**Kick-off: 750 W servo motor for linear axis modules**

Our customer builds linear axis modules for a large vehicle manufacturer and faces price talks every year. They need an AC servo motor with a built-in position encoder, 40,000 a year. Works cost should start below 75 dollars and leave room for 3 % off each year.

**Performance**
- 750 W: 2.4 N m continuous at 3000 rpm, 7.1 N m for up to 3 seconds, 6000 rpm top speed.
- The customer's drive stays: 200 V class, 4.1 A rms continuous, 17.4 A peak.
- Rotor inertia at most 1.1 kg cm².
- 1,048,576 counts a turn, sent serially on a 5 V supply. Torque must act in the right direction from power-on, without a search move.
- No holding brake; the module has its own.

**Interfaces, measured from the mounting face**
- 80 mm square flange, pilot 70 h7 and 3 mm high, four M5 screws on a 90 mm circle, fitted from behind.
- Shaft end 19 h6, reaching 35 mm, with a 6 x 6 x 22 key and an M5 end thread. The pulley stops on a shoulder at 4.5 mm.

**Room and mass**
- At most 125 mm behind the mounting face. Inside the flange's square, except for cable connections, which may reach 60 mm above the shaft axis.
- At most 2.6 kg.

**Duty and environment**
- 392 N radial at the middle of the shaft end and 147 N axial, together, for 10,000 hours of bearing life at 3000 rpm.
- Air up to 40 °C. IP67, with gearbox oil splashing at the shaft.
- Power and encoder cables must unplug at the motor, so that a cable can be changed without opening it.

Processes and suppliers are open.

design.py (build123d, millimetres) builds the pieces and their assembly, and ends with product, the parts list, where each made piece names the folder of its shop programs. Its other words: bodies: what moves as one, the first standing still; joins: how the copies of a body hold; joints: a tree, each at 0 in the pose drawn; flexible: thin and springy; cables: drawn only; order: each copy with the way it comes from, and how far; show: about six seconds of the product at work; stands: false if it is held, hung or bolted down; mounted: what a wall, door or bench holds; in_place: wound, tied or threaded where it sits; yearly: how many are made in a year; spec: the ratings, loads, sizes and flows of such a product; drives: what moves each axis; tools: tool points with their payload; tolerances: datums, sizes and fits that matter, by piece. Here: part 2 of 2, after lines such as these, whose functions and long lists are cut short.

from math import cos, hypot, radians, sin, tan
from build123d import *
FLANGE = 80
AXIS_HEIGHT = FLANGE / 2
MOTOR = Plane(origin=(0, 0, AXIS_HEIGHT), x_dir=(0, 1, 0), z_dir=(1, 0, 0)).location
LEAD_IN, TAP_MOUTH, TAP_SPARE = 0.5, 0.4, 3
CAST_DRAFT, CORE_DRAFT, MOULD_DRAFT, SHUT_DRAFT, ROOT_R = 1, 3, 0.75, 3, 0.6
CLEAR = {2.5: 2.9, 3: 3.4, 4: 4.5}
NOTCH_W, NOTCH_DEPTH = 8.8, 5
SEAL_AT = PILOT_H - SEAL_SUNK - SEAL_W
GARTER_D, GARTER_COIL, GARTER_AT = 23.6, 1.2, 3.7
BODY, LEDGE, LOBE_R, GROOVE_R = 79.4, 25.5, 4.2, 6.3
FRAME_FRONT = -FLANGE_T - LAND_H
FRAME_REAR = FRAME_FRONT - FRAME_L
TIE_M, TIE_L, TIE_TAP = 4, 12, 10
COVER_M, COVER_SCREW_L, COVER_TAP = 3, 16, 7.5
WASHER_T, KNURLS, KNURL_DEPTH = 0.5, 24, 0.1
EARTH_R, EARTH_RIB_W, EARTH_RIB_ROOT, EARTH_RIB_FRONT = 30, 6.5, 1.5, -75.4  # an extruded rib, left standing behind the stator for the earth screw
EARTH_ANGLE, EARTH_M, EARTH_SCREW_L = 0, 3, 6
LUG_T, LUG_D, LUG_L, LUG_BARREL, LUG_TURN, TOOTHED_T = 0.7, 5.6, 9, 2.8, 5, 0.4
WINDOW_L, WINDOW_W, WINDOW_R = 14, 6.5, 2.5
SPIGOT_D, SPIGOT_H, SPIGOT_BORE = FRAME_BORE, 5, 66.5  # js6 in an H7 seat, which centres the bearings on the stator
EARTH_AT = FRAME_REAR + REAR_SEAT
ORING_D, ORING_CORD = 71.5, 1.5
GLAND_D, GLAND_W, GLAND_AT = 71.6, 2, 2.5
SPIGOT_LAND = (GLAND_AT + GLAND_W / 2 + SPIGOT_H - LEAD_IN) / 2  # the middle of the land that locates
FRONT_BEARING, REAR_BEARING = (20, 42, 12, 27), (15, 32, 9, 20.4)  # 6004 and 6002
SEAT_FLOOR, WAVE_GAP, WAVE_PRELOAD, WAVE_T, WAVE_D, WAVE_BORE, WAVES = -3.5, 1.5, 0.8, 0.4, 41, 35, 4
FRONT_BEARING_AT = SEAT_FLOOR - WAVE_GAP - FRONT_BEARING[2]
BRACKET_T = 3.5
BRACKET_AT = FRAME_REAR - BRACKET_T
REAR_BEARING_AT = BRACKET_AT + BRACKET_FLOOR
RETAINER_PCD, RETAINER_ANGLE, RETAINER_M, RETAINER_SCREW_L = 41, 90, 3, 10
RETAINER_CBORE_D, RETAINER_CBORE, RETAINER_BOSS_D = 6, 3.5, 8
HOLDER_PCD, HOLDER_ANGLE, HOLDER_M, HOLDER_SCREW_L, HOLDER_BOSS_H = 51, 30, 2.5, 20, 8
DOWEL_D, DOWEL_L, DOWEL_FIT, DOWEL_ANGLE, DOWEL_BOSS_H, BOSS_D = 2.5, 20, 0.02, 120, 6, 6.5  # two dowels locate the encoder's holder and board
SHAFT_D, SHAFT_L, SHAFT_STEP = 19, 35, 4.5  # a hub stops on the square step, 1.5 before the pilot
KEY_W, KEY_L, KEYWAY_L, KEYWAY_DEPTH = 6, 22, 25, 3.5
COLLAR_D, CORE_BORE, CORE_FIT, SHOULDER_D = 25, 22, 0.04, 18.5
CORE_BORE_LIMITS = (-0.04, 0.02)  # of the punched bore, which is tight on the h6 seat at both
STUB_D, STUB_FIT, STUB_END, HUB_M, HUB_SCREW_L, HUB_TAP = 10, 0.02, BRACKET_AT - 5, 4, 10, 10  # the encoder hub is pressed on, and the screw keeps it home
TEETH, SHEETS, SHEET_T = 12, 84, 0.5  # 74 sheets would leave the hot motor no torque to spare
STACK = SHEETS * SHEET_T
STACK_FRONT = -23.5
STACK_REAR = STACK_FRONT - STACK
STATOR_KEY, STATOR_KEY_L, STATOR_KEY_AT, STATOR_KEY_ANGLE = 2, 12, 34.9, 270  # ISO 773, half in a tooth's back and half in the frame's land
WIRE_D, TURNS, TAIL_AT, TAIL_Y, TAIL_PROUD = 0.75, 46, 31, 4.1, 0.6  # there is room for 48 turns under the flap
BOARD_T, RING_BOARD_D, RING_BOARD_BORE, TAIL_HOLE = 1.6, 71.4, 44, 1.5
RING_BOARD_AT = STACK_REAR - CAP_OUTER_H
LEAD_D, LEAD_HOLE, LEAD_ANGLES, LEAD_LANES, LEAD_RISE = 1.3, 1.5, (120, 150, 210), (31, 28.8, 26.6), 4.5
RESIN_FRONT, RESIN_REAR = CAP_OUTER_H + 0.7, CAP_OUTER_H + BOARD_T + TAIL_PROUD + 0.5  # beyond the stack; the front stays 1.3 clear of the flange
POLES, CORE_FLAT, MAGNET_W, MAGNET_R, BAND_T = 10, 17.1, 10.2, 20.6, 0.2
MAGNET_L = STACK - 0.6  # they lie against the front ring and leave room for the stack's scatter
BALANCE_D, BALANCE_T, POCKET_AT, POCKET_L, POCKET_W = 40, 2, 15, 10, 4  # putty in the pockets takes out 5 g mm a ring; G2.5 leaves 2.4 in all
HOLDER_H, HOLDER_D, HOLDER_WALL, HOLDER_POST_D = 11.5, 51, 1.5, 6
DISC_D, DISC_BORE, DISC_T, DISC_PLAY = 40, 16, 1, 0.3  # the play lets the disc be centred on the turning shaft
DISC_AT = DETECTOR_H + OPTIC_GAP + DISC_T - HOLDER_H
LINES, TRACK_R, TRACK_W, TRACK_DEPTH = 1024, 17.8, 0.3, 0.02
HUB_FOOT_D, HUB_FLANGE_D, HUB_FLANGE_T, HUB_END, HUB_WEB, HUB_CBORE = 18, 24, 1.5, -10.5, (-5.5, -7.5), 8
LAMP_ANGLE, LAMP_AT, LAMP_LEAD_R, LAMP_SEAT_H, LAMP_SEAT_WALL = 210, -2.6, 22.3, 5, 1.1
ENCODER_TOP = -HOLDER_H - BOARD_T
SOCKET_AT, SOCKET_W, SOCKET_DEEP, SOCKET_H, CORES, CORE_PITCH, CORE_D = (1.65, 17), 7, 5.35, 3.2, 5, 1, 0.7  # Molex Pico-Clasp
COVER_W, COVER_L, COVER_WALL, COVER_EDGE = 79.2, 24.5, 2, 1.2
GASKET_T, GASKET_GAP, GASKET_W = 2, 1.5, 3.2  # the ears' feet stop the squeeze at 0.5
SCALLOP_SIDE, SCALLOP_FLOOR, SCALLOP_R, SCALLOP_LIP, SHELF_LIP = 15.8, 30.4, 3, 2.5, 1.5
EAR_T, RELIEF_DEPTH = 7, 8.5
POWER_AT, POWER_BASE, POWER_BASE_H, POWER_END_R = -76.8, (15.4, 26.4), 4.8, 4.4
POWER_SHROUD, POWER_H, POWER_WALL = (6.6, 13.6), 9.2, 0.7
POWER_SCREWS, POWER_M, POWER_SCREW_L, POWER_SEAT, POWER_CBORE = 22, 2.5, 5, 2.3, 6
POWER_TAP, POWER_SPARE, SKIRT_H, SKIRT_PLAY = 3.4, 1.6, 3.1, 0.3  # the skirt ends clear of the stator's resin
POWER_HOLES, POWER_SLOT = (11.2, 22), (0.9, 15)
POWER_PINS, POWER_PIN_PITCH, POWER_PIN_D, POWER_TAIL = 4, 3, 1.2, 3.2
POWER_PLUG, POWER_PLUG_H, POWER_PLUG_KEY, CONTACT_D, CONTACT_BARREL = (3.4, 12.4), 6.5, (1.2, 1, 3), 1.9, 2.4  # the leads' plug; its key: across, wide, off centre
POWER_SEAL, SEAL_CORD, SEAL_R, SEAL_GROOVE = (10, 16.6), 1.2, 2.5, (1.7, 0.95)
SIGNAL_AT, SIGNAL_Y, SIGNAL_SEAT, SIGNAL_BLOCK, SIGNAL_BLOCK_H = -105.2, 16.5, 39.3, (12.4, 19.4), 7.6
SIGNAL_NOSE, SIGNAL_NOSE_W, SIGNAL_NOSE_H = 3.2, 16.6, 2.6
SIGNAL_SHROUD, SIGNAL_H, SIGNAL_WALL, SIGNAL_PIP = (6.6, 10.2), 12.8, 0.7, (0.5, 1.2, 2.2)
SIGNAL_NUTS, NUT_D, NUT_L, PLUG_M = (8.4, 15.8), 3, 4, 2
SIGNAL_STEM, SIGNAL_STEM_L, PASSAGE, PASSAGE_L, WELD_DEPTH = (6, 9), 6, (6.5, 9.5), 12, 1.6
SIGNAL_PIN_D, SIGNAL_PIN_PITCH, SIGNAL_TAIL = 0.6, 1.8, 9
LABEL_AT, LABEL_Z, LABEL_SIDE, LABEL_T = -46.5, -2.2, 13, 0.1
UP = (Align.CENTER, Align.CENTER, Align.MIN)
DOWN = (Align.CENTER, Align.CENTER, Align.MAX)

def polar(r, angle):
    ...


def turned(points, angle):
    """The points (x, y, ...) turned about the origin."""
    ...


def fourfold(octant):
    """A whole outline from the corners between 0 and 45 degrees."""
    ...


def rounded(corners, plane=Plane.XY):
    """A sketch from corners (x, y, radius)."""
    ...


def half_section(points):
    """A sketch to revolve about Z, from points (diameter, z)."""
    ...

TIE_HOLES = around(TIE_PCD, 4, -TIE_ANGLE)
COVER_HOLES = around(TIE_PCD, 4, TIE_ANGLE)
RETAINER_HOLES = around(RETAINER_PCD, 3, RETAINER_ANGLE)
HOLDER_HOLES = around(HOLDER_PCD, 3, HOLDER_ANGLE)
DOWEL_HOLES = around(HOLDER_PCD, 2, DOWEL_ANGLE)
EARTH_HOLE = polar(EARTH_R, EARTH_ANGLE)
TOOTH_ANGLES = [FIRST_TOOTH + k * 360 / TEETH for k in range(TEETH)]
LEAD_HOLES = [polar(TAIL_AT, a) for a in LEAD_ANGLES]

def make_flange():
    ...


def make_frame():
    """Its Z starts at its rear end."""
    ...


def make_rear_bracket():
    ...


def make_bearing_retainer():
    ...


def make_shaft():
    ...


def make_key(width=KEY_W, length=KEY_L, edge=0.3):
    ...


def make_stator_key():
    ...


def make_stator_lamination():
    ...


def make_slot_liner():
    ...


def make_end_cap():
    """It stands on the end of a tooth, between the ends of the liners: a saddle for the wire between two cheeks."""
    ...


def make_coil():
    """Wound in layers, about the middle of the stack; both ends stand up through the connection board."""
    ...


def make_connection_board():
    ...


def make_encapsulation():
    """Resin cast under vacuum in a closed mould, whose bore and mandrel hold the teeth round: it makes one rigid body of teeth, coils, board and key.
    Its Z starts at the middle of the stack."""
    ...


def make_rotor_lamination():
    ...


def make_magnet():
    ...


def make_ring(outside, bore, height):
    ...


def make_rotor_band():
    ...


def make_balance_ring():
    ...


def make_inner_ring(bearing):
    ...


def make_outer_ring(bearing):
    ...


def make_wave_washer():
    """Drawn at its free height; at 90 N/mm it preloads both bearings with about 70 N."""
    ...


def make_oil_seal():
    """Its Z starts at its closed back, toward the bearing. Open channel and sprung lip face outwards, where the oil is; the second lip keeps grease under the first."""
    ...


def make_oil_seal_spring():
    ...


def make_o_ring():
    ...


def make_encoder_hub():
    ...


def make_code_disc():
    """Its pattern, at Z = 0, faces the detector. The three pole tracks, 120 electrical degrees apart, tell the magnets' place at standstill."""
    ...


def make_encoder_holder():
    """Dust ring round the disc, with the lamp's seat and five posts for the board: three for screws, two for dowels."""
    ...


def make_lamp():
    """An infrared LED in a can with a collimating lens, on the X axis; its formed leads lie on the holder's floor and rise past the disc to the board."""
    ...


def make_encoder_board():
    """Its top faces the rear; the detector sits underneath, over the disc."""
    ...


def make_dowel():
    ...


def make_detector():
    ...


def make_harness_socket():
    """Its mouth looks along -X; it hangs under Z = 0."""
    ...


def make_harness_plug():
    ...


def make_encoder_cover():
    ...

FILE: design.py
def gasket_corners(inset):
    chamfer_at = 24.2 - inset * tan(radians(22.5))
    return fourfold([(COVER_W / 2 - 0.1 - inset, SCALLOP_SIDE - 0.1 - inset, 1.5), (SCALLOP_FLOOR - 0.1 - inset, SCALLOP_SIDE - 0.1 - inset, 2 + inset / 2), (SCALLOP_FLOOR - 0.1 - inset, chamfer_at, 2)])


def make_cover_gasket():
    with BuildPart() as gasket:
        extrude(rounded(gasket_corners(0)), amount=GASKET_T)
        extrude(rounded(gasket_corners(GASKET_W)), amount=GASKET_T, mode=Mode.SUBTRACT)
    return gasket.part


def make_receptacle_seal():
    """An O-ring, as it lies in its oblong groove."""
    with BuildPart() as seal:
        with BuildSketch(mode=Mode.PRIVATE) as line:
            RectangleRounded(*POWER_SEAL, SEAL_R)
        with BuildSketch(Plane.XZ):
            with Locations((POWER_SEAL[0] / 2, 0)):
                Circle(SEAL_CORD / 2)
        sweep(path=line.wire())
    return seal.part


def power_plug_section(play=0):
    """The leads' plug, with the rib that keys it."""
    across, wide, off = POWER_PLUG_KEY
    with BuildSketch() as section:
        RectangleRounded(POWER_PLUG[0] + play, POWER_PLUG[1] + play, 1)
        with Locations((-POWER_PLUG[0] / 2, off)):
            Rectangle(across + play, wide + play)
    return section.sketch


def make_power_plug():
    with BuildPart() as plug:
        extrude(power_plug_section(), amount=-POWER_PLUG_H)
        chamfer(plug.edges().group_by(Axis.Z)[-1], 0.3)
        with GridLocations(0, POWER_PIN_PITCH, 1, POWER_PINS):
            Hole(CONTACT_D / 2)
    return plug.part


def make_power_contact():
    """A socket for the pin's tail above, a crimp barrel for the lead below."""
    top, socket, barrel = -0.3, -POWER_TAIL - 0.3, CONTACT_BARREL - POWER_PLUG_H
    with BuildPart() as contact:
        revolve(half_section([(0, socket), (POWER_PIN_D, socket), (POWER_PIN_D, top), (CONTACT_D, top), (CONTACT_D, -POWER_PLUG_H), (LEAD_D, -POWER_PLUG_H), (LEAD_D, barrel), (0, barrel)]), Axis.Z)
    return contact.part


def make_power_receptacle():
    with BuildPart() as receptacle:
        with BuildSketch():
            RectangleRounded(*POWER_BASE, 1.6)
            SlotCenterToCenter(POWER_SCREWS, 2 * POWER_END_R, rotation=90)
        extrude(amount=POWER_BASE_H)
        fillet(receptacle.edges().group_by(Axis.Z)[-1], 0.3)
        with BuildSketch(Plane.XY.offset(POWER_BASE_H)):
            with GridLocations(POWER_SHROUD[0] + POWER_SLOT[0], 0, 2, 1):
                Rectangle(*POWER_SLOT)
        extrude(amount=-2, mode=Mode.SUBTRACT)
        with BuildSketch(Plane.XY.offset(POWER_BASE_H)):
            RectangleRounded(*POWER_SHROUD, 0.8)
        extrude(amount=POWER_H - POWER_BASE_H)
        with BuildSketch(Plane.XY.offset(POWER_H)) as mouth:
            Rectangle(POWER_SHROUD[0] - 2 * POWER_WALL, POWER_SHROUD[1] - 2 * POWER_WALL)
            chamfer(mouth.vertices().group_by(Axis.X)[-1], 0.9)  # keys the plug
        extrude(amount=3 - POWER_H, mode=Mode.SUBTRACT)
        with Locations((0, 0, POWER_BASE_H)):
            with GridLocations(0, POWER_SCREWS, 1, 2):
                CounterBoreHole(CLEAR[POWER_M] / 2 - 0.1, POWER_CBORE / 2, POWER_BASE_H - POWER_SEAT)
            with GridLocations(*POWER_HOLES, 2, 2):
                Cylinder(PLUG_M / 2, NUT_L, align=DOWN, mode=Mode.SUBTRACT)
        with GridLocations(0, POWER_PIN_PITCH, 1, POWER_PINS):
            Cylinder(POWER_PIN_D / 2, 3, align=UP, mode=Mode.SUBTRACT)
        # O-ring groove, and a skirt that locates it in the frame's window and is the socket for the leads' plug
        with BuildSketch():
            for way, mode in ((1, Mode.ADD), (-1, Mode.SUBTRACT)):
                RectangleRounded(POWER_SEAL[0] + way * SEAL_GROOVE[0], POWER_SEAL[1] + way * SEAL_GROOVE[0], SEAL_R + way * SEAL_GROOVE[0] / 2, mode=mode)
        extrude(amount=SEAL_GROOVE[1], mode=Mode.SUBTRACT)
        with BuildSketch():
            RectangleRounded(WINDOW_W - SKIRT_PLAY, WINDOW_L - SKIRT_PLAY, WINDOW_R)
            add(power_plug_section(0.1), mode=Mode.SUBTRACT)
        extrude(amount=-SKIRT_H)
    return receptacle.part


def make_pin(d, length):
    with BuildPart() as pin:
        Cylinder(d / 2, length, align=UP)
        fillet(pin.edges().filter_by(GeomType.CIRCLE), 0.4 * d)
    return pin.part


SIGNAL_PINS = [(-0.9, (k - 1.5) * SIGNAL_PIN_PITCH) for k in range(4)] + [(0.9, (k - 1) * SIGNAL_PIN_PITCH) for k in range(3)]


def make_encoder_receptacle():
    front = SIGNAL_BLOCK[0] / 2
    with BuildPart() as receptacle:
        with BuildSketch():
            RectangleRounded(*SIGNAL_BLOCK, 1)
        extrude(amount=SIGNAL_BLOCK_H)
        with BuildSketch(Plane.XZ):
            Polygon((front, 0), (front + SIGNAL_NOSE, 0), (front + SIGNAL_NOSE, SIGNAL_NOSE_H), (front, SIGNAL_BLOCK_H), align=None)
        extrude(amount=SIGNAL_NOSE_W / 2, both=True)
        with BuildSketch(Plane.XY.offset(SIGNAL_BLOCK_H)):
            RectangleRounded(*SIGNAL_SHROUD, 0.6)
        extrude(amount=SIGNAL_H - SIGNAL_BLOCK_H)
        with Locations((SIGNAL_SHROUD[0] / 2, 0, (SIGNAL_BLOCK_H + SIGNAL_H) / 2)):  # a pip that the plug clicks over
            Box(*SIGNAL_PIP)
        with BuildSketch(Plane.XY.offset(SIGNAL_H)) as mouth:
            Rectangle(SIGNAL_SHROUD[0] - 2 * SIGNAL_WALL, SIGNAL_SHROUD[1] - 2 * SIGNAL_WALL)
            chamfer(mouth.vertices().group_by(Axis.X)[-1], 0.8)  # keys the plug
        extrude(amount=-6, mode=Mode.SUBTRACT)
        with Locations((0, 0, SIGNAL_BLOCK_H)), GridLocations(*SIGNAL_NUTS, 2, 2):
            Cylinder(NUT_D / 2, NUT_L, align=DOWN, mode=Mode.SUBTRACT)
        # the stem finds the cover's passage; its collar is a shear joint, 0.3 tight before welding and drawn as fused
        with BuildSketch():
            RectangleRounded(*PASSAGE, 1)
        extrude(amount=-WELD_DEPTH, taper=MOULD_DRAFT)
        with BuildSketch():
            RectangleRounded(*SIGNAL_STEM, 1)
        extrude(amount=-SIGNAL_STEM_L)
        chamfer(receptacle.edges().group_by(Axis.Z)[0], LEAD_IN)
        with Locations(*SIGNAL_PINS):
            Hole(SIGNAL_PIN_D / 2)
    return receptacle.part


def make_nut():
    with BuildPart() as nut:
        Cylinder(NUT_D / 2, NUT_L, align=DOWN)
        Hole(PLUG_M / 2)
    return nut.part


def make_earth_lug():
    """Its barrel points along +Y."""
    with BuildPart() as lug:
        with BuildSketch():
            Circle(LUG_D / 2)
            Rectangle(LUG_BARREL, LUG_L - 2, align=(Align.CENTER, Align.MIN))
        extrude(amount=LUG_T)
        with Locations(Location((0, LUG_L, LUG_BARREL / 2), (90, 0, 0))):
            Cylinder(LUG_BARREL / 2, 4.5, align=UP)
            Cylinder(LEAD_D / 2, 4.5, align=UP, mode=Mode.SUBTRACT)
        Hole(EARTH_M / 2 + 0.1)
    return lug.part


def make_toothed_washer():
    with BuildPart() as washer:
        add(make_ring(6, 3.2, TOOTHED_T))
        with PolarLocations(3, 8):
            Box(1.4, 0.8, TOOTHED_T, align=UP, mode=Mode.SUBTRACT)
    return washer.part


def make_label():
    with BuildPart() as label:
        with BuildSketch() as triangle:
            RegularPolygon(LABEL_SIDE / 3 ** 0.5, 3, rotation=90)
            fillet(triangle.vertices(), 0.8)
        extrude(amount=LABEL_T)
    return label.part


def make_socket_screw(d, length, knurled=False):
    head, key = {3: (5.5, 2.5), 4: (7, 3)}[d]
    with BuildPart() as screw:
        revolve(half_section([(0, d), (0.9 * head, d), (head, 0.9 * d), (head, 0), (d, 0), (d, 0.12 * d - length), (0.77 * d, -length), (0, -length)]), Axis.Z)
        with BuildSketch(Plane.XY.offset(d)):
            RegularPolygon(key / 2, 6, major_radius=False)
        extrude(amount=-0.55 * d, mode=Mode.SUBTRACT)
        if knurled:
            with BuildSketch(Plane.XY.offset(0.15 * d)):
                with PolarLocations(head / 2 + KNURL_DEPTH, KNURLS):
                    RegularPolygon(2 * KNURL_DEPTH, 4)
            extrude(amount=d, mode=Mode.SUBTRACT)
    return screw.part


def make_pan_screw(d, length):
    head, height = {2.5: (5, 2.1), 3: (5.6, 2.4)}[d]
    with BuildPart() as screw:
        revolve(half_section([(0, height), (head, height), (head, 0), (d, 0), (d, 0.12 * d - length), (0.77 * d, -length), (0, -length)]), Axis.Z)
        fillet(screw.edges().group_by(Axis.Z)[-1], 0.55 * height)
        with BuildSketch(Plane.XY.offset(height)):
            Rectangle(0.52 * head, 0.22 * d)
            Rectangle(0.22 * d, 0.52 * head)
        extrude(amount=-0.55 * height, mode=Mode.SUBTRACT)
    return screw.part


def at(station, place=(0, 0), angle=0, rearwards=False):
    """A place on the motor; rearwards turns the piece's Z toward the encoder."""
    return MOTOR * Pos(*place, station) * Rot(0, 0, angle) * Rot(180 * rearwards, 0, 0)


def world(x, y, station):
    return [station, x, AXIS_HEIGHT + y]


STACK_MIDDLE = STACK_FRONT - STACK / 2
POWER = Pos(POWER_AT, 0, AXIS_HEIGHT + BODY / 2)
SIGNAL = Pos(SIGNAL_AT, SIGNAL_Y, AXIS_HEIGHT + SIGNAL_SEAT)
POWER_PIN_PLACES = [(k - (POWER_PINS - 1) / 2) * POWER_PIN_PITCH for k in range(POWER_PINS)]

if __name__ == "__main__":
    tooth_sheet, core_sheet, liner, cap, coil, magnet = make_stator_lamination(), make_rotor_lamination(), make_slot_liner(), make_end_cap(), make_coil(), make_magnet()
    tie_screw, tie_washer = make_socket_screw(TIE_M, TIE_L, knurled=True), make_ring(8, 4.3, WASHER_T)
    cover_screw, cover_washer = make_pan_screw(COVER_M, COVER_SCREW_L), make_ring(6, 3.2, WASHER_T)
    retainer_screw, holder_screw, power_screw = make_socket_screw(RETAINER_M, RETAINER_SCREW_L), make_pan_screw(HOLDER_M, HOLDER_SCREW_L), make_pan_screw(POWER_M, POWER_SCREW_L)
    power_pin, signal_pin, nut = make_pin(POWER_PIN_D, POWER_H - 1.5 + POWER_TAIL), make_pin(SIGNAL_PIN_D, SIGNAL_H - 2 + SIGNAL_TAIL), make_nut()
    balance_ring, o_ring, dowel, power_contact = make_balance_ring(), make_o_ring(), make_dowel(), make_power_contact()
    assembly = Compound(children=[
        at(0) * make_flange(),  # Flange-1
        at(FRAME_REAR) * make_frame(),  # Frame-1
        at(BRACKET_AT) * make_rear_bracket(),  # Rear bracket-1
        at(BRACKET_AT) * make_encoder_cover(),  # Encoder cover-1
        at(BRACKET_AT - GASKET_GAP) * make_cover_gasket(),  # Cover gasket-1
        *[at(station) * o_ring for station in (FRAME_FRONT - GLAND_AT, FRAME_REAR + GLAND_AT)],  # O-ring
        at(SEAL_AT) * make_oil_seal(),  # Oil seal-1
        at(SEAL_AT + GARTER_AT) * make_oil_seal_spring(),  # Oil seal spring-1
        *[at(STACK_REAR + k * SHEET_T, angle=a) * tooth_sheet for a in TOOTH_ANGLES for k in range(SHEETS)],  # Stator lamination
        *[at(STACK_MIDDLE, angle=a, rearwards=flip) * liner for a in TOOTH_ANGLES for flip in (False, True)],  # Slot liner
        *[at(station, angle=a, rearwards=station < STACK_MIDDLE) * cap for a in TOOTH_ANGLES for station in (STACK_FRONT, STACK_REAR)],  # End cap
        *[at(STACK_MIDDLE, angle=a) * coil for a in TOOTH_ANGLES],  # Coil
        at(RING_BOARD_AT - BOARD_T) * make_connection_board(),  # Connection board-1
        at(STACK_REAR + STATOR_KEY_L / 2, polar(STATOR_KEY_AT, STATOR_KEY_ANGLE), STATOR_KEY_ANGLE - 90) * make_stator_key(),  # Stator key-1
        at(STACK_MIDDLE) * make_encapsulation(),  # Encapsulation-1
        at(0) * make_shaft(),  # Shaft-1
        at(SHAFT_L, (0, SHAFT_D / 2 - KEYWAY_DEPTH)) * make_key(),  # Key-1
        *[at(STACK_FRONT - (k + 1) * SHEET_T) * core_sheet for k in range(SHEETS)],  # Rotor lamination
        *[at(STACK_FRONT - MAGNET_L, angle=k * 360 / POLES) * magnet for k in range(POLES)],  # Magnet
        at(STACK_FRONT - MAGNET_L) * make_rotor_band(),  # Rotor band-1
        *[at(station) * balance_ring for station in (STACK_FRONT, STACK_REAR - BALANCE_T)],  # Balance ring
        at(FRONT_BEARING_AT) * make_inner_ring(FRONT_BEARING),  # Front bearing inner ring-1
        at(FRONT_BEARING_AT) * make_outer_ring(FRONT_BEARING),  # Front bearing outer ring-1
        at(SEAT_FLOOR - WAVE_GAP / 2) * make_wave_washer(),  # Wave washer-1
        at(REAR_BEARING_AT) * make_inner_ring(REAR_BEARING),  # Rear bearing inner ring-1
        at(REAR_BEARING_AT) * make_outer_ring(REAR_BEARING),  # Rear bearing outer ring-1
        at(REAR_BEARING_AT + REAR_BEARING[2]) * make_bearing_retainer(),  # Bearing retainer-1
        *[at(BRACKET_AT + RETAINER_CBORE, p, rearwards=True) * retainer_screw for p in RETAINER_HOLES],  # Retainer screw
        *[at(station, p, rearwards=flip) * tie_washer for station, flip in ((-NOTCH_DEPTH, False), (BRACKET_AT, True)) for p in TIE_HOLES],  # Tie washer
        *[at(station, p, rearwards=flip) * tie_screw for station, flip in ((WASHER_T - NOTCH_DEPTH, False), (BRACKET_AT - WASHER_T, True)) for p in TIE_HOLES],  # Tie screw
        *[at(BRACKET_AT - EAR_T, p, rearwards=True) * cover_washer for p in COVER_HOLES],  # Cover washer
        *[at(BRACKET_AT - EAR_T - WASHER_T, p, rearwards=True) * cover_screw for p in COVER_HOLES],  # Cover screw
        at(EARTH_AT, EARTH_HOLE, EARTH_ANGLE + LUG_TURN + 180, rearwards=True) * make_earth_lug(),  # Earth lug-1
        at(EARTH_AT - LUG_T, EARTH_HOLE, rearwards=True) * make_toothed_washer(),  # Toothed washer-1
        at(EARTH_AT - LUG_T - TOOTHED_T, EARTH_HOLE, rearwards=True) * make_pan_screw(EARTH_M, EARTH_SCREW_L),  # Earth screw-1
        *[at(BRACKET_AT + DOWEL_BOSS_H, p, rearwards=True) * dowel for p in DOWEL_HOLES],  # Encoder dowel
        at(BRACKET_AT) * make_encoder_holder(),  # Encoder holder-1
        at(BRACKET_AT, angle=LAMP_ANGLE) * make_lamp(),  # Lamp-1
        at(BRACKET_AT) * make_encoder_hub(),  # Encoder hub-1
        at(BRACKET_AT + DISC_AT - DISC_T) * make_code_disc(),  # Code disc-1
        at(BRACKET_AT + HUB_WEB[1], rearwards=True) * make_socket_screw(HUB_M, HUB_SCREW_L),  # Hub screw-1
        at(BRACKET_AT - HOLDER_H, rearwards=True) * make_encoder_board(),  # Encoder board-1
        at(BRACKET_AT - HOLDER_H, polar(TRACK_R, LAMP_ANGLE), LAMP_ANGLE) * make_detector(),  # Detector-1
        at(BRACKET_AT + ENCODER_TOP, SOCKET_AT) * make_harness_socket(),  # Harness socket-1
        at(BRACKET_AT + ENCODER_TOP, SOCKET_AT) * make_harness_plug(),  # Harness plug-1
        *[at(BRACKET_AT + ENCODER_TOP, p, rearwards=True) * holder_screw for p in HOLDER_HOLES],  # Encoder screw
        POWER * make_power_receptacle(),  # Power receptacle-1
        *[POWER * Pos(0, y, -POWER_TAIL) * power_pin for y in POWER_PIN_PLACES],  # Power pin
        POWER * make_power_plug(),  # Power plug-1
        *[POWER * Pos(0, y) * power_contact for y in POWER_PIN_PLACES],  # Power contact
        POWER * Pos(0, 0, SEAL_GROOVE[1] / 2) * make_receptacle_seal(),  # Power receptacle seal-1
        *[POWER * Pos(0, way * POWER_SCREWS / 2, POWER_SEAT) * power_screw for way in (-1, 1)],  # Receptacle screw
        SIGNAL * make_encoder_receptacle(),  # Encoder receptacle-1
        *[SIGNAL * Pos(x, y, -SIGNAL_TAIL) * signal_pin for x, y in SIGNAL_PINS],  # Signal pin
        *[SIGNAL * Pos(0, 0, SIGNAL_BLOCK_H) * place * nut for place in GridLocations(*SIGNAL_NUTS, 2, 2)],  # Receptacle nut
        Pos(LABEL_AT, -BODY / 2, AXIS_HEIGHT + LABEL_Z) * Rot(90, 0, 0) * make_label(),  # Hot-surface label-1
    ])


def copies(name, count, first=1):
    return [f"{name}-{k}" for k in range(first, first + count)]


def stacked(sheets):
    return [[a, b, "crimp"] for a, b in zip(sheets, sheets[1:])]  # the die presses each sheet's buttons into the next


def put(names, way, travel):
    return {"put": [names] if isinstance(names, str) else names, "from": way, "travel": travel}


FRONT, REAR, ABOVE = [1, 0, 0], [-1, 0, 0], [0, 0, 1]
LOCKED = [("Hub screw", 1, "Shaft-1"), ("Retainer screw", 3, "Bearing retainer-1"), ("Encoder screw", 3, "Rear bracket-1"),
          ("Tie screw", 8, "Frame-1"), ("Cover screw", 4, "Frame-1"), ("Receptacle screw", 2, "Frame-1")]
POWER_UNIT = "power receptacle JAE JN8 with 4 gilt pin contacts, 250 V 6 A, IP67"
PLUG_UNIT = "keyed plug with 4 crimp socket contacts, 3 mm pitch, 250 V 8 A"
SEAL_UNIT = "radial shaft seal 20 x 30 x 5 with garter spring and dust lip, FKM"
SIGNAL_UNIT = "encoder receptacle JAE JN6 with 7 gilt pin contacts and 4 M2 inserts, 30 V 1 A, IP67"
STACKS = [copies("Stator lamination", SHEETS, 1 + k * SHEETS) for k in range(TEETH)]
CORE = copies("Rotor lamination", SHEETS)
MAGNETS = copies("Magnet", POLES)
ROTOR = ["Shaft-1", "Key-1", *CORE, *MAGNETS, "Rotor band-1", *copies("Balance ring", 2), "Front bearing inner ring-1", "Rear bearing inner ring-1", "Encoder hub-1", "Code disc-1", "Hub screw-1"]


def outward(angle):
    return [0, *polar(1, angle)]


def tooth_steps(k):
    """Stack, line, cap and wind one tooth."""
    angle = TOOTH_ANGLES[k]
    return {"group": f"tooth {k + 1}", "steps": [
        *[put(sheet, FRONT, 2) for sheet in STACKS[k]],
        put(f"Slot liner-{2 * k + 1}", outward(angle + 90), 10), put(f"Slot liner-{2 * k + 2}", outward(angle - 90), 10),
        put(f"End cap-{2 * k + 1}", FRONT, 5), put(f"End cap-{2 * k + 2}", REAR, 5),
        {"put": [f"Coil-{k + 1}"], "in_place": "wound"}]}


def tooth_joins(k):
    sheets, coil = STACKS[k], f"Coil-{k + 1}"
    return [*stacked(sheets), [coil, "Connection board-1", "solder"],
            *[[coil, f"{name}-{2 * k + side}", "tie"] for name in ("End cap", "Slot liner") for side in (1, 2)],
            *[["Encapsulation-1", name, "glue"] for name in (sheets[0], sheets[-1], coil)]]


LEAD_LANE = RING_BOARD_AT - BOARD_T - LEAD_RISE


def out_of_the_plug(k):
    return [["frame", world(POWER_PIN_PLACES[k], BODY / 2 - POWER_PLUG_H + depth, POWER_AT), [0, 0, -1]] for depth in (CONTACT_BARREL, 0)]


def phase_lead(k):
    """From its contact round behind the stator, and through the resin into its pad."""
    way = out_of_the_plug(k)
    way += [["frame", world(*polar(LEAD_LANES[k], a), LEAD_LANE), outward(a + 90)] for a in range(110 - 3 * k, LEAD_ANGLES[k] - 8, 20)]
    way += [["frame", world(*LEAD_HOLES[k], station), FRONT] for station in (STACK_REAR - RESIN_REAR, RING_BOARD_AT - BOARD_T)]
    return {"d": LEAD_D, "finish": ("red plastic", "white plastic", "black plastic")[k], "through": way}


def earth_lead():
    lug = turned([(0, LUG_L)], EARTH_ANGLE + LUG_TURN)[0]
    return {"d": LEAD_D, "finish": "green plastic", "through": [
        *out_of_the_plug(3),
        *[["frame", world(*polar(EARTH_R + 1, a), LEAD_LANE), outward(a - 90)] for a in (68, 50)],
        ["frame", world(EARTH_HOLE[0] + lug[0], EARTH_HOLE[1] + lug[1], EARTH_AT - LUG_BARREL / 2), outward(EARTH_ANGLE + LUG_TURN - 90)]]}


def harness_core(k):
    """From the plug once round behind the encoder board, so that the cover can be lifted, and up to its pin."""
    r, lane = SOCKET_AT[1] + (k - CORES // 2) * CORE_PITCH, BRACKET_AT + ENCODER_TOP - 5
    along, across = SIGNAL_PINS[(0, 1, 5, 2, 3)[k]]
    return {"d": CORE_D, "finish": ("red plastic", "black plastic", "green plastic", "blue plastic", "white plastic")[k], "through": [
        ["frame", world(SOCKET_AT[0] - SOCKET_DEEP / 2 - 2, r, BRACKET_AT + ENCODER_TOP - SOCKET_H / 2), [0, -1, 0]],
        *[["frame", world(*polar(r, a), lane), outward(a + 90)] for a in range(135, 361, 45)],
        ["frame", world(SIGNAL_Y + across, SIGNAL_SEAT - PASSAGE_L - 3, SIGNAL_AT + along), ABOVE],
        ["frame", world(SIGNAL_Y + across, SIGNAL_SEAT - SIGNAL_TAIL, SIGNAL_AT + along), ABOVE]]}


product = {
    "name": "AC servo motor, 750 W, 80 mm flange, with 20-bit encoder",
    "yearly": 40000,
    "pieces": {
        "Flange": {"folder": "flange", "material": "aluminium A380", "finish": "aluminium"},
        "Frame": {"folder": "frame", "material": "aluminium 6063-T6", "finish": "aluminium"},
        "Rear bracket": {"folder": "rear_bracket", "material": "aluminium A380", "finish": "aluminium"},
        "Encoder cover": {"folder": "encoder_cover", "material": "PBT-GF30 V0", "finish": "black plastic"},
        "Cover gasket": {"folder": "cover_gasket", "material": "rubber FKM", "finish": "black rubber"},
        "Stator lamination": {"folder": "stator_lamination", "material": "electrical steel M400-50A", "finish": "steel"},
        "Slot liner": {"folder": "slot_liner", "material": "PET", "finish": "white plastic"},
        "End cap": {"folder": "end_cap", "material": "PBT-GF30 V0", "finish": "#e8e2d0 plastic"},
        "Connection board": {"folder": "connection_board", "material": "FR4", "finish": "green plastic"},
        "Shaft": {"folder": "shaft", "material": "steel C45", "finish": "steel"},
        "Rotor lamination": {"folder": "rotor_lamination", "material": "electrical steel M400-50A", "finish": "steel"},
        "Balance ring": {"folder": "balance_ring", "material": "aluminium 5052-H32", "finish": "aluminium"},
        "Bearing retainer": {"folder": "bearing_retainer", "material": "steel C45", "finish": "zinc steel"},
        "Encoder holder": {"folder": "encoder_holder", "material": "PPS-GF40", "finish": "black plastic"},
        "Encoder hub": {"folder": "encoder_hub", "material": "aluminium 6061-T6", "finish": "aluminium"},
        "Encoder board": {"folder": "encoder_board", "material": "FR4", "finish": "green plastic"},
        "Coil": {"bought": f"enamelled copper winding wire {WIRE_D} mm grade 2, {TURNS} turns", "material": "copper", "finish": "copper", "grams": 21},
        "Encapsulation": {"bought": "filled epoxy potting resin, class F", "material": "resin", "finish": "clear", "grams": 63},
        "Magnet": {"bought": f"NdFeB magnet segment N45SH {MAGNET_L:g} x {MAGNET_W} x {MAGNET_R - CORE_FLAT:g}", "material": "NdFeB", "finish": "nickel", "grams": 10.4},
        "Rotor band": {"bought": "glass fibre banding tape 0.2, resin impregnated", "material": "glass fibre", "finish": "clear", "grams": 2.3},
        "Key": {"bought": "parallel key ISO 773 B 6 x 6 x 22", "material": "steel C45", "finish": "steel", "grams": 6.2},
        "Stator key": {"bought": f"parallel key ISO 773 B {STATOR_KEY} x {STATOR_KEY} x {STATOR_KEY_L}", "material": "steel C45", "finish": "steel", "grams": 0.37},
        # Both bearings are sealed and greased for life; seals and balls go with the outer ring
        "Front bearing inner ring": {"bought": "BEARING 6004"},
        "Front bearing outer ring": {"bought": "BEARING 6004"},
        "Rear bearing inner ring": {"bought": "BEARING 6002"},
        "Rear bearing outer ring": {"bought": "BEARING 6002"},
        "Wave washer": {"bought": "wave washer 35 x 41 x 0.4, four waves, 2.3 free, 70 N at 1.5", "material": "spring steel", "finish": "blackened steel", "grams": 1.1, "flexible": True},
        "Oil seal": {"bought": SEAL_UNIT, "material": "rubber FKM", "finish": "black rubber", "grams": 3.7},
        "Oil seal spring": {"bought": SEAL_UNIT, "material": "spring steel", "finish": "steel", "grams": 0.3},
        "O-ring": {"bought": f"ORING {ORING_D}x{ORING_CORD}", "material": "rubber FKM"},
        "Tie screw": {"bought": f"ISO4762 M{TIE_M}x{TIE_L}", "finish": "blackened steel"},
        "Tie washer": {"bought": "captive washer ISO 7092 4.3 x 8 x 0.5", "material": "steel", "finish": "zinc steel", "grams": 0.14},
        "Cover screw": {"bought": f"ISO7045 M{COVER_M}x{COVER_SCREW_L}", "finish": "blackened steel"},
        "Cover washer": {"bought": "captive washer ISO 7092 3.2 x 6 x 0.5", "material": "steel", "finish": "zinc steel", "grams": 0.08},
        "Retainer screw": {"bought": f"ISO4762 M{RETAINER_M}x{RETAINER_SCREW_L}"},
        "Hub screw": {"bought": f"ISO4762 M{HUB_M}x{HUB_SCREW_L}"},
        "Encoder screw": {"bought": f"ISO7045 M{HOLDER_M}x{HOLDER_SCREW_L}"},
        "Encoder dowel": {"bought": f"ISO2338 {DOWEL_D}x{DOWEL_L}"},
        "Receptacle screw": {"bought": f"ISO7045 M{POWER_M}x{POWER_SCREW_L}", "finish": "zinc steel"},
        "Earth screw": {"bought": f"ISO7045 M{EARTH_M}x{EARTH_SCREW_L}"},
        "Toothed washer": {"bought": "captive toothed lock washer DIN 6797 A 3.2", "material": "spring steel", "finish": "zinc steel", "grams": 0.05},
        "Earth lug": {"bought": "crimp ring terminal M3, 0.5 mm2, protective earth", "material": "copper", "finish": "tin", "grams": 0.4},
        "Code disc": {"bought": f"chrome-on-glass code disc 40 x 16 x 1, {LINES} lines, index and U, V, W commutation tracks for {POLES} poles", "material": "glass", "finish": "clear", "grams": 2.6},
        "Lamp": {"bought": "infrared encoder LED, TO-46 with collimating lens, 4 mm beam within 2 degrees, 850 nm, 1.5 V 20 mA, leads formed", "material": "steel", "finish": "nickel", "grams": 0.35},
        "Detector": {"bought": "photodiode phased array sensor chip with reticle: sine, cosine, index, U, V, W; optoQFN 5 x 5, 3.3 V, to 125 C", "material": "resin", "finish": "black plastic", "grams": 0.06},
        "Harness socket": {"bought": "board socket Molex Pico-Clasp 202396-0507, 5 way, to 105 C", "material": "PA6", "finish": "white plastic", "grams": 0.12},
        "Harness plug": {"bought": "keyed plug Molex Pico-Clasp 501330-0500, 5 way, to 105 C", "material": "PBT-GF30", "finish": "white plastic", "grams": 0.08},
        "Power receptacle": {"bought": POWER_UNIT, "material": "PBT-GF30 V0", "finish": "black plastic", "grams": 3},
        "Power pin": {"bought": POWER_UNIT, "material": "brass C260", "finish": "brass", "grams": 0.1},
        "Power plug": {"bought": PLUG_UNIT, "material": "PBT-GF30 V0", "finish": "white plastic", "grams": 0.3},
        "Power contact": {"bought": PLUG_UNIT, "material": "phosphor bronze", "finish": "tin", "grams": 0.09},
        "Power receptacle seal": {"bought": "O-ring 14 x 1.2 FKM, laid oval", "material": "rubber FKM", "finish": "black rubber", "grams": 0.1},
        "Encoder receptacle": {"bought": SIGNAL_UNIT, "material": "PBT-GF30 V0", "finish": "black plastic", "grams": 3.4},

        "Signal pin": {"bought": SIGNAL_UNIT, "material": "brass C260", "finish": "brass", "grams": 0.04},
        "Receptacle nut": {"bought": SIGNAL_UNIT, "material": "brass C360", "finish": "brass", "grams": 0.13},
        "Hot-surface label": {"bought": "self-adhesive warning label ISO 7010 W017, 12.5 mm", "material": "PET", "finish": "#e6d21e plastic", "grams": 0.01},
    },
    "bodies": {"frame": ["Frame-1"], "rotor": ROTOR},
    "joints": [{"name": "shaft", "type": "hinge", "on": "frame", "moves": "rotor", "at": world(0, 0, 0), "axis": FRONT}],
    "drives": [{"joint": "shaft", "by": ["Coil-1", "Magnet-1"], "rated": 2.4, "peak": 7.1, "speed": 6000 * 6, "brake": False}],
    # A motor has no payload; this is the 392 N that a belt or pinion may put across the shaft
    "tools": [{"on": "Shaft-1", "at": world(0, 0, SHAFT_L / 2), "payload_kg": 40}],
    "joins": [
        *[join for k in range(TEETH) for join in tooth_joins(k)],
        *[["Encapsulation-1", name, "glue"] for name in ("Connection board-1", "Stator key-1")],
        ["Encapsulation-1", "Frame-1", "press"],
        # Two-part epoxy, class F, fills the gap round the resin's rear end and the key's play; it holds the hot stator against torque and both ways along the axis
        *[[name, "Frame-1", "glue"] for name in ("Encapsulation-1", "Stator key-1")],
        *stacked(CORE), *[[name, "Shaft-1", "press"] for name in (*CORE, *copies("Balance ring", 2), "Front bearing inner ring-1", "Rear bearing inner ring-1", "Encoder hub-1")],
        # Each magnet is bonded on a flat of the whole core, between two ribs; only its bonds to front ring and band are listed
        *[[name, other, "glue"] for name in MAGNETS for other in ("Balance ring-1", "Rotor band-1")],
        ["Balance ring-2", CORE[-1], "glue"],  # with the magnets' adhesive; the front ring is shut in between collar and core
        ["Key-1", "Shaft-1", "press"],  # tight between the keyway's two flanks, not all round
        ["Code disc-1", "Encoder hub-1", "glue"], ["Oil seal-1", "Flange-1", "press"], *[[name, "Rear bracket-1", "press"] for name in copies("Encoder dowel", 2)],
        ["Lamp-1", "Encoder holder-1", "glue"], *[[name, "Encoder board-1", "solder"] for name in ("Lamp-1", "Detector-1", "Harness socket-1")],
        # Both plugs have a friction lock that fingers undo
        ["Harness plug-1", "Harness socket-1", "press"], *[[f"Power contact-{k}", f"Power pin-{k}", "press"] for k in range(1, POWER_PINS + 1)],
        ["Encoder receptacle-1", "Encoder cover-1", "weld"],  # ultrasonic, PBT to PBT, all round its collar, which seals it too
        ["Cover gasket-1", "Encoder cover-1", "glue"],  # self-adhesive on this side
        ["Hot-surface label-1", "Frame-1", "glue"],
        # These screws have a precoated thread locker, which a key or driver undoes
        *[[name, tapped, "glue"] for kind, count, tapped in LOCKED for name in copies(kind, count)],
    ],
    # The drive stands in its own cabinet and holds the fuses, the inverter, the stop circuit and the overload model.
    # Motor rail: 200 V three-phase from the drive, 4.1 A rms, 17.4 A peak (12.3 A rms, for seconds). Power pins 1, 2, 3 -> keyed plug -> leads U, V, W (0.5 mm2 PTFE)
    #   -> connection board (0.44 mm2 a link, as much as the winding wire) -> four coils a phase, in star. Three seconds of the peak warm a contact by 20 K, as they do the winding.
    # Protective earth: power pin 4 -> the same plug -> green lead -> ring lug under a screw of its own on the frame's rib; the bare end faces carry it on to flange and bracket.
    # Encoder rail: 5 V, 0.1 A from the drive. Signal pins -> five cores (5 V, 0 V, shield, RS-485 pair) -> keyed plug -> encoder board: 5 V to the lamp, 3.3 V to detector and logic;
    #   a TVS array at the socket clamps the pair.
    "cables": [*[phase_lead(k) for k in range(3)], earth_lead(), *[harness_core(k) for k in range(CORES)]],
    "order": [
        *[tooth_steps(k) for k in range(TEETH)],
        # The teeth are closed round the mould's mandrel and stay on it until the resin has cured
        {"group": "stator", "steps": [
            *[put(f"@tooth {k + 1}", FRONT, 65) for k in range(TEETH)], put("Connection board-1", REAR, 10), put("Stator key-1", outward(STATOR_KEY_ANGLE), 5),
            {"put": ["Encapsulation-1"], "in_place": "poured"}]},
        {"group": "rotor core", "steps": [put(sheet, REAR, 2) for sheet in CORE]},
        {"group": "bracket", "steps": [put("Rear bracket-1", REAR, 10), put("O-ring-2", FRONT, 15), put(copies("Encoder dowel", 2), REAR, 10)]},
        {"group": "rotor", "steps": [
            put("Shaft-1", FRONT, 10), put("Balance ring-1", REAR, 80), put("@rotor core", REAR, 80),
            *[put(name, outward(k * 360 / POLES), 10) for k, name in enumerate(MAGNETS)], put("Balance ring-2", REAR, 35), {"put": ["Rotor band-1"], "in_place": "wound"},
            # The banded rotor is spun on its journals and balanced in two planes, with putty in the rings' pockets, before its bearings go on
            put(["Front bearing inner ring-1", "Front bearing outer ring-1"], FRONT, 55),
            put("Bearing retainer-1", REAR, 25), put(["Rear bearing inner ring-1", "Rear bearing outer ring-1"], REAR, 25), put("@bracket", REAR, 25), put(copies("Retainer screw", 3), REAR, 15),
            # The shaft stands with its front end on the press's anvil, so no force goes through the bearings' balls
            put("Encoder hub-1", REAR, 15), put("Hub screw-1", REAR, 20)]},
        {"group": "front end", "steps": [put("Flange-1", FRONT, 10), put("O-ring-1", REAR, 15), put("Wave washer-1", REAR, 20)]},
        {"group": "power receptacle", "steps": [put(["Power receptacle-1", *copies("Power pin", POWER_PINS)], ABOVE, 5), put("Power receptacle seal-1", [0, 0, -1], 5)]},
        {"group": "encoder board", "steps": [put("Encoder board-1", REAR, 5), put("Detector-1", FRONT, 5), put("Harness socket-1", REAR, 5)]},
        {"group": "cover", "steps": [
            put("Encoder cover-1", REAR, 5), put(["Encoder receptacle-1", *copies("Signal pin", len(SIGNAL_PINS)), *copies("Receptacle nut", 4)], ABOVE, 20), put("Cover gasket-1", FRONT, 5)]},
        # The stator's rear end is roughened and coated with epoxy, key included; it is narrower than the bore and wets only the land
        # The frame is at 150 C when the stator drops in. Captive washers come on their screws, though each has a step here
        put("Frame-1", FRONT, 10), put("@stator", FRONT, 75),
        # The stator brings its leads, plug and lug; they are connected while the frame is empty and open at the rear
        put("@power receptacle", ABOVE, 10), put(copies("Receptacle screw", 2), ABOVE, 15),
        {"put": ["Power plug-1", *copies("Power contact", POWER_PINS)], "path": [[0, 0, -5], [-15, 0, 0]]},
        put("Earth lug-1", REAR, 10), put("Toothed washer-1", REAR, 10), put("Earth screw-1", REAR, 15),
        put("@rotor", REAR, 130), put(copies("Tie washer", 4, 5), REAR, 10), put(copies("Tie screw", 4, 5), REAR, 20),
        put("@front end", FRONT, 55), put(copies("Tie washer", 4), FRONT, 10), put(copies("Tie screw", 4), FRONT, 20),
        put(["Oil seal-1", "Oil seal spring-1"], FRONT, 40),  # greased, over a sleeve that covers keyway and step
        put("Encoder holder-1", REAR, 16), put("Lamp-1", REAR, 15),
        # The disc is nudged under a microscope until its lines run true to 0.003 on the turning shaft, then its adhesive is cured by light
        put("Code disc-1", REAR, 10),
        put("@encoder board", REAR, 10), put(copies("Encoder screw", 3), REAR, 25), put("Harness plug-1", [0, -1, 0], 6),
        put("@cover", REAR, 25), put(copies("Cover washer", 4), REAR, 22), put(copies("Cover screw", 4), REAR, 36),
        put("Key-1", ABOVE, 8), put("Hot-surface label-1", [0, -1, 0], 5),
    ],
    "show": [{"move": {"shaft": 90}, "seconds": 0.8}, {"move": {"shaft": -90}, "seconds": 1}, {"move": {"shaft": 1080}, "seconds": 3, "steady": True}, {"move": {"shaft": 720}, "seconds": 1.2}],
    "tolerances": {
        "Flange": {"features": [{"at": [SPIGOT_D / 2, 0, FRAME_FRONT - SPIGOT_LAND], "size": "js6"}]},
        "Rear bracket": {"features": [{"at": [SPIGOT_D / 2, 0, BRACKET_T + SPIGOT_LAND], "size": "js6"}]},
        "Rotor lamination": {"features": [{"at": [CORE_BORE / 2, 0, SHEET_T / 2], "size": list(CORE_BORE_LIMITS)}]},
    },
    "stands": False,
    "mounted": ["Flange-1"],
    "spec": {
        "size": [152.2, FLANGE, 92.1], "grams": 2300, "mates": [["Flange-1", "PCD 90"]], "volts": 200, "watts": 750, "ip": 67,
        "loads": [{"on": "Shaft-1", "newtons": 392, "way": [0, 0, -1], "at": world(0, 0, SHAFT_L / 2)}, {"on": "Shaft-1", "newtons": 147, "way": REAR, "at": world(0, 0, SHAFT_L)},
                  {"joint": "shaft", "newton_metres": 7.1}],
    },
}
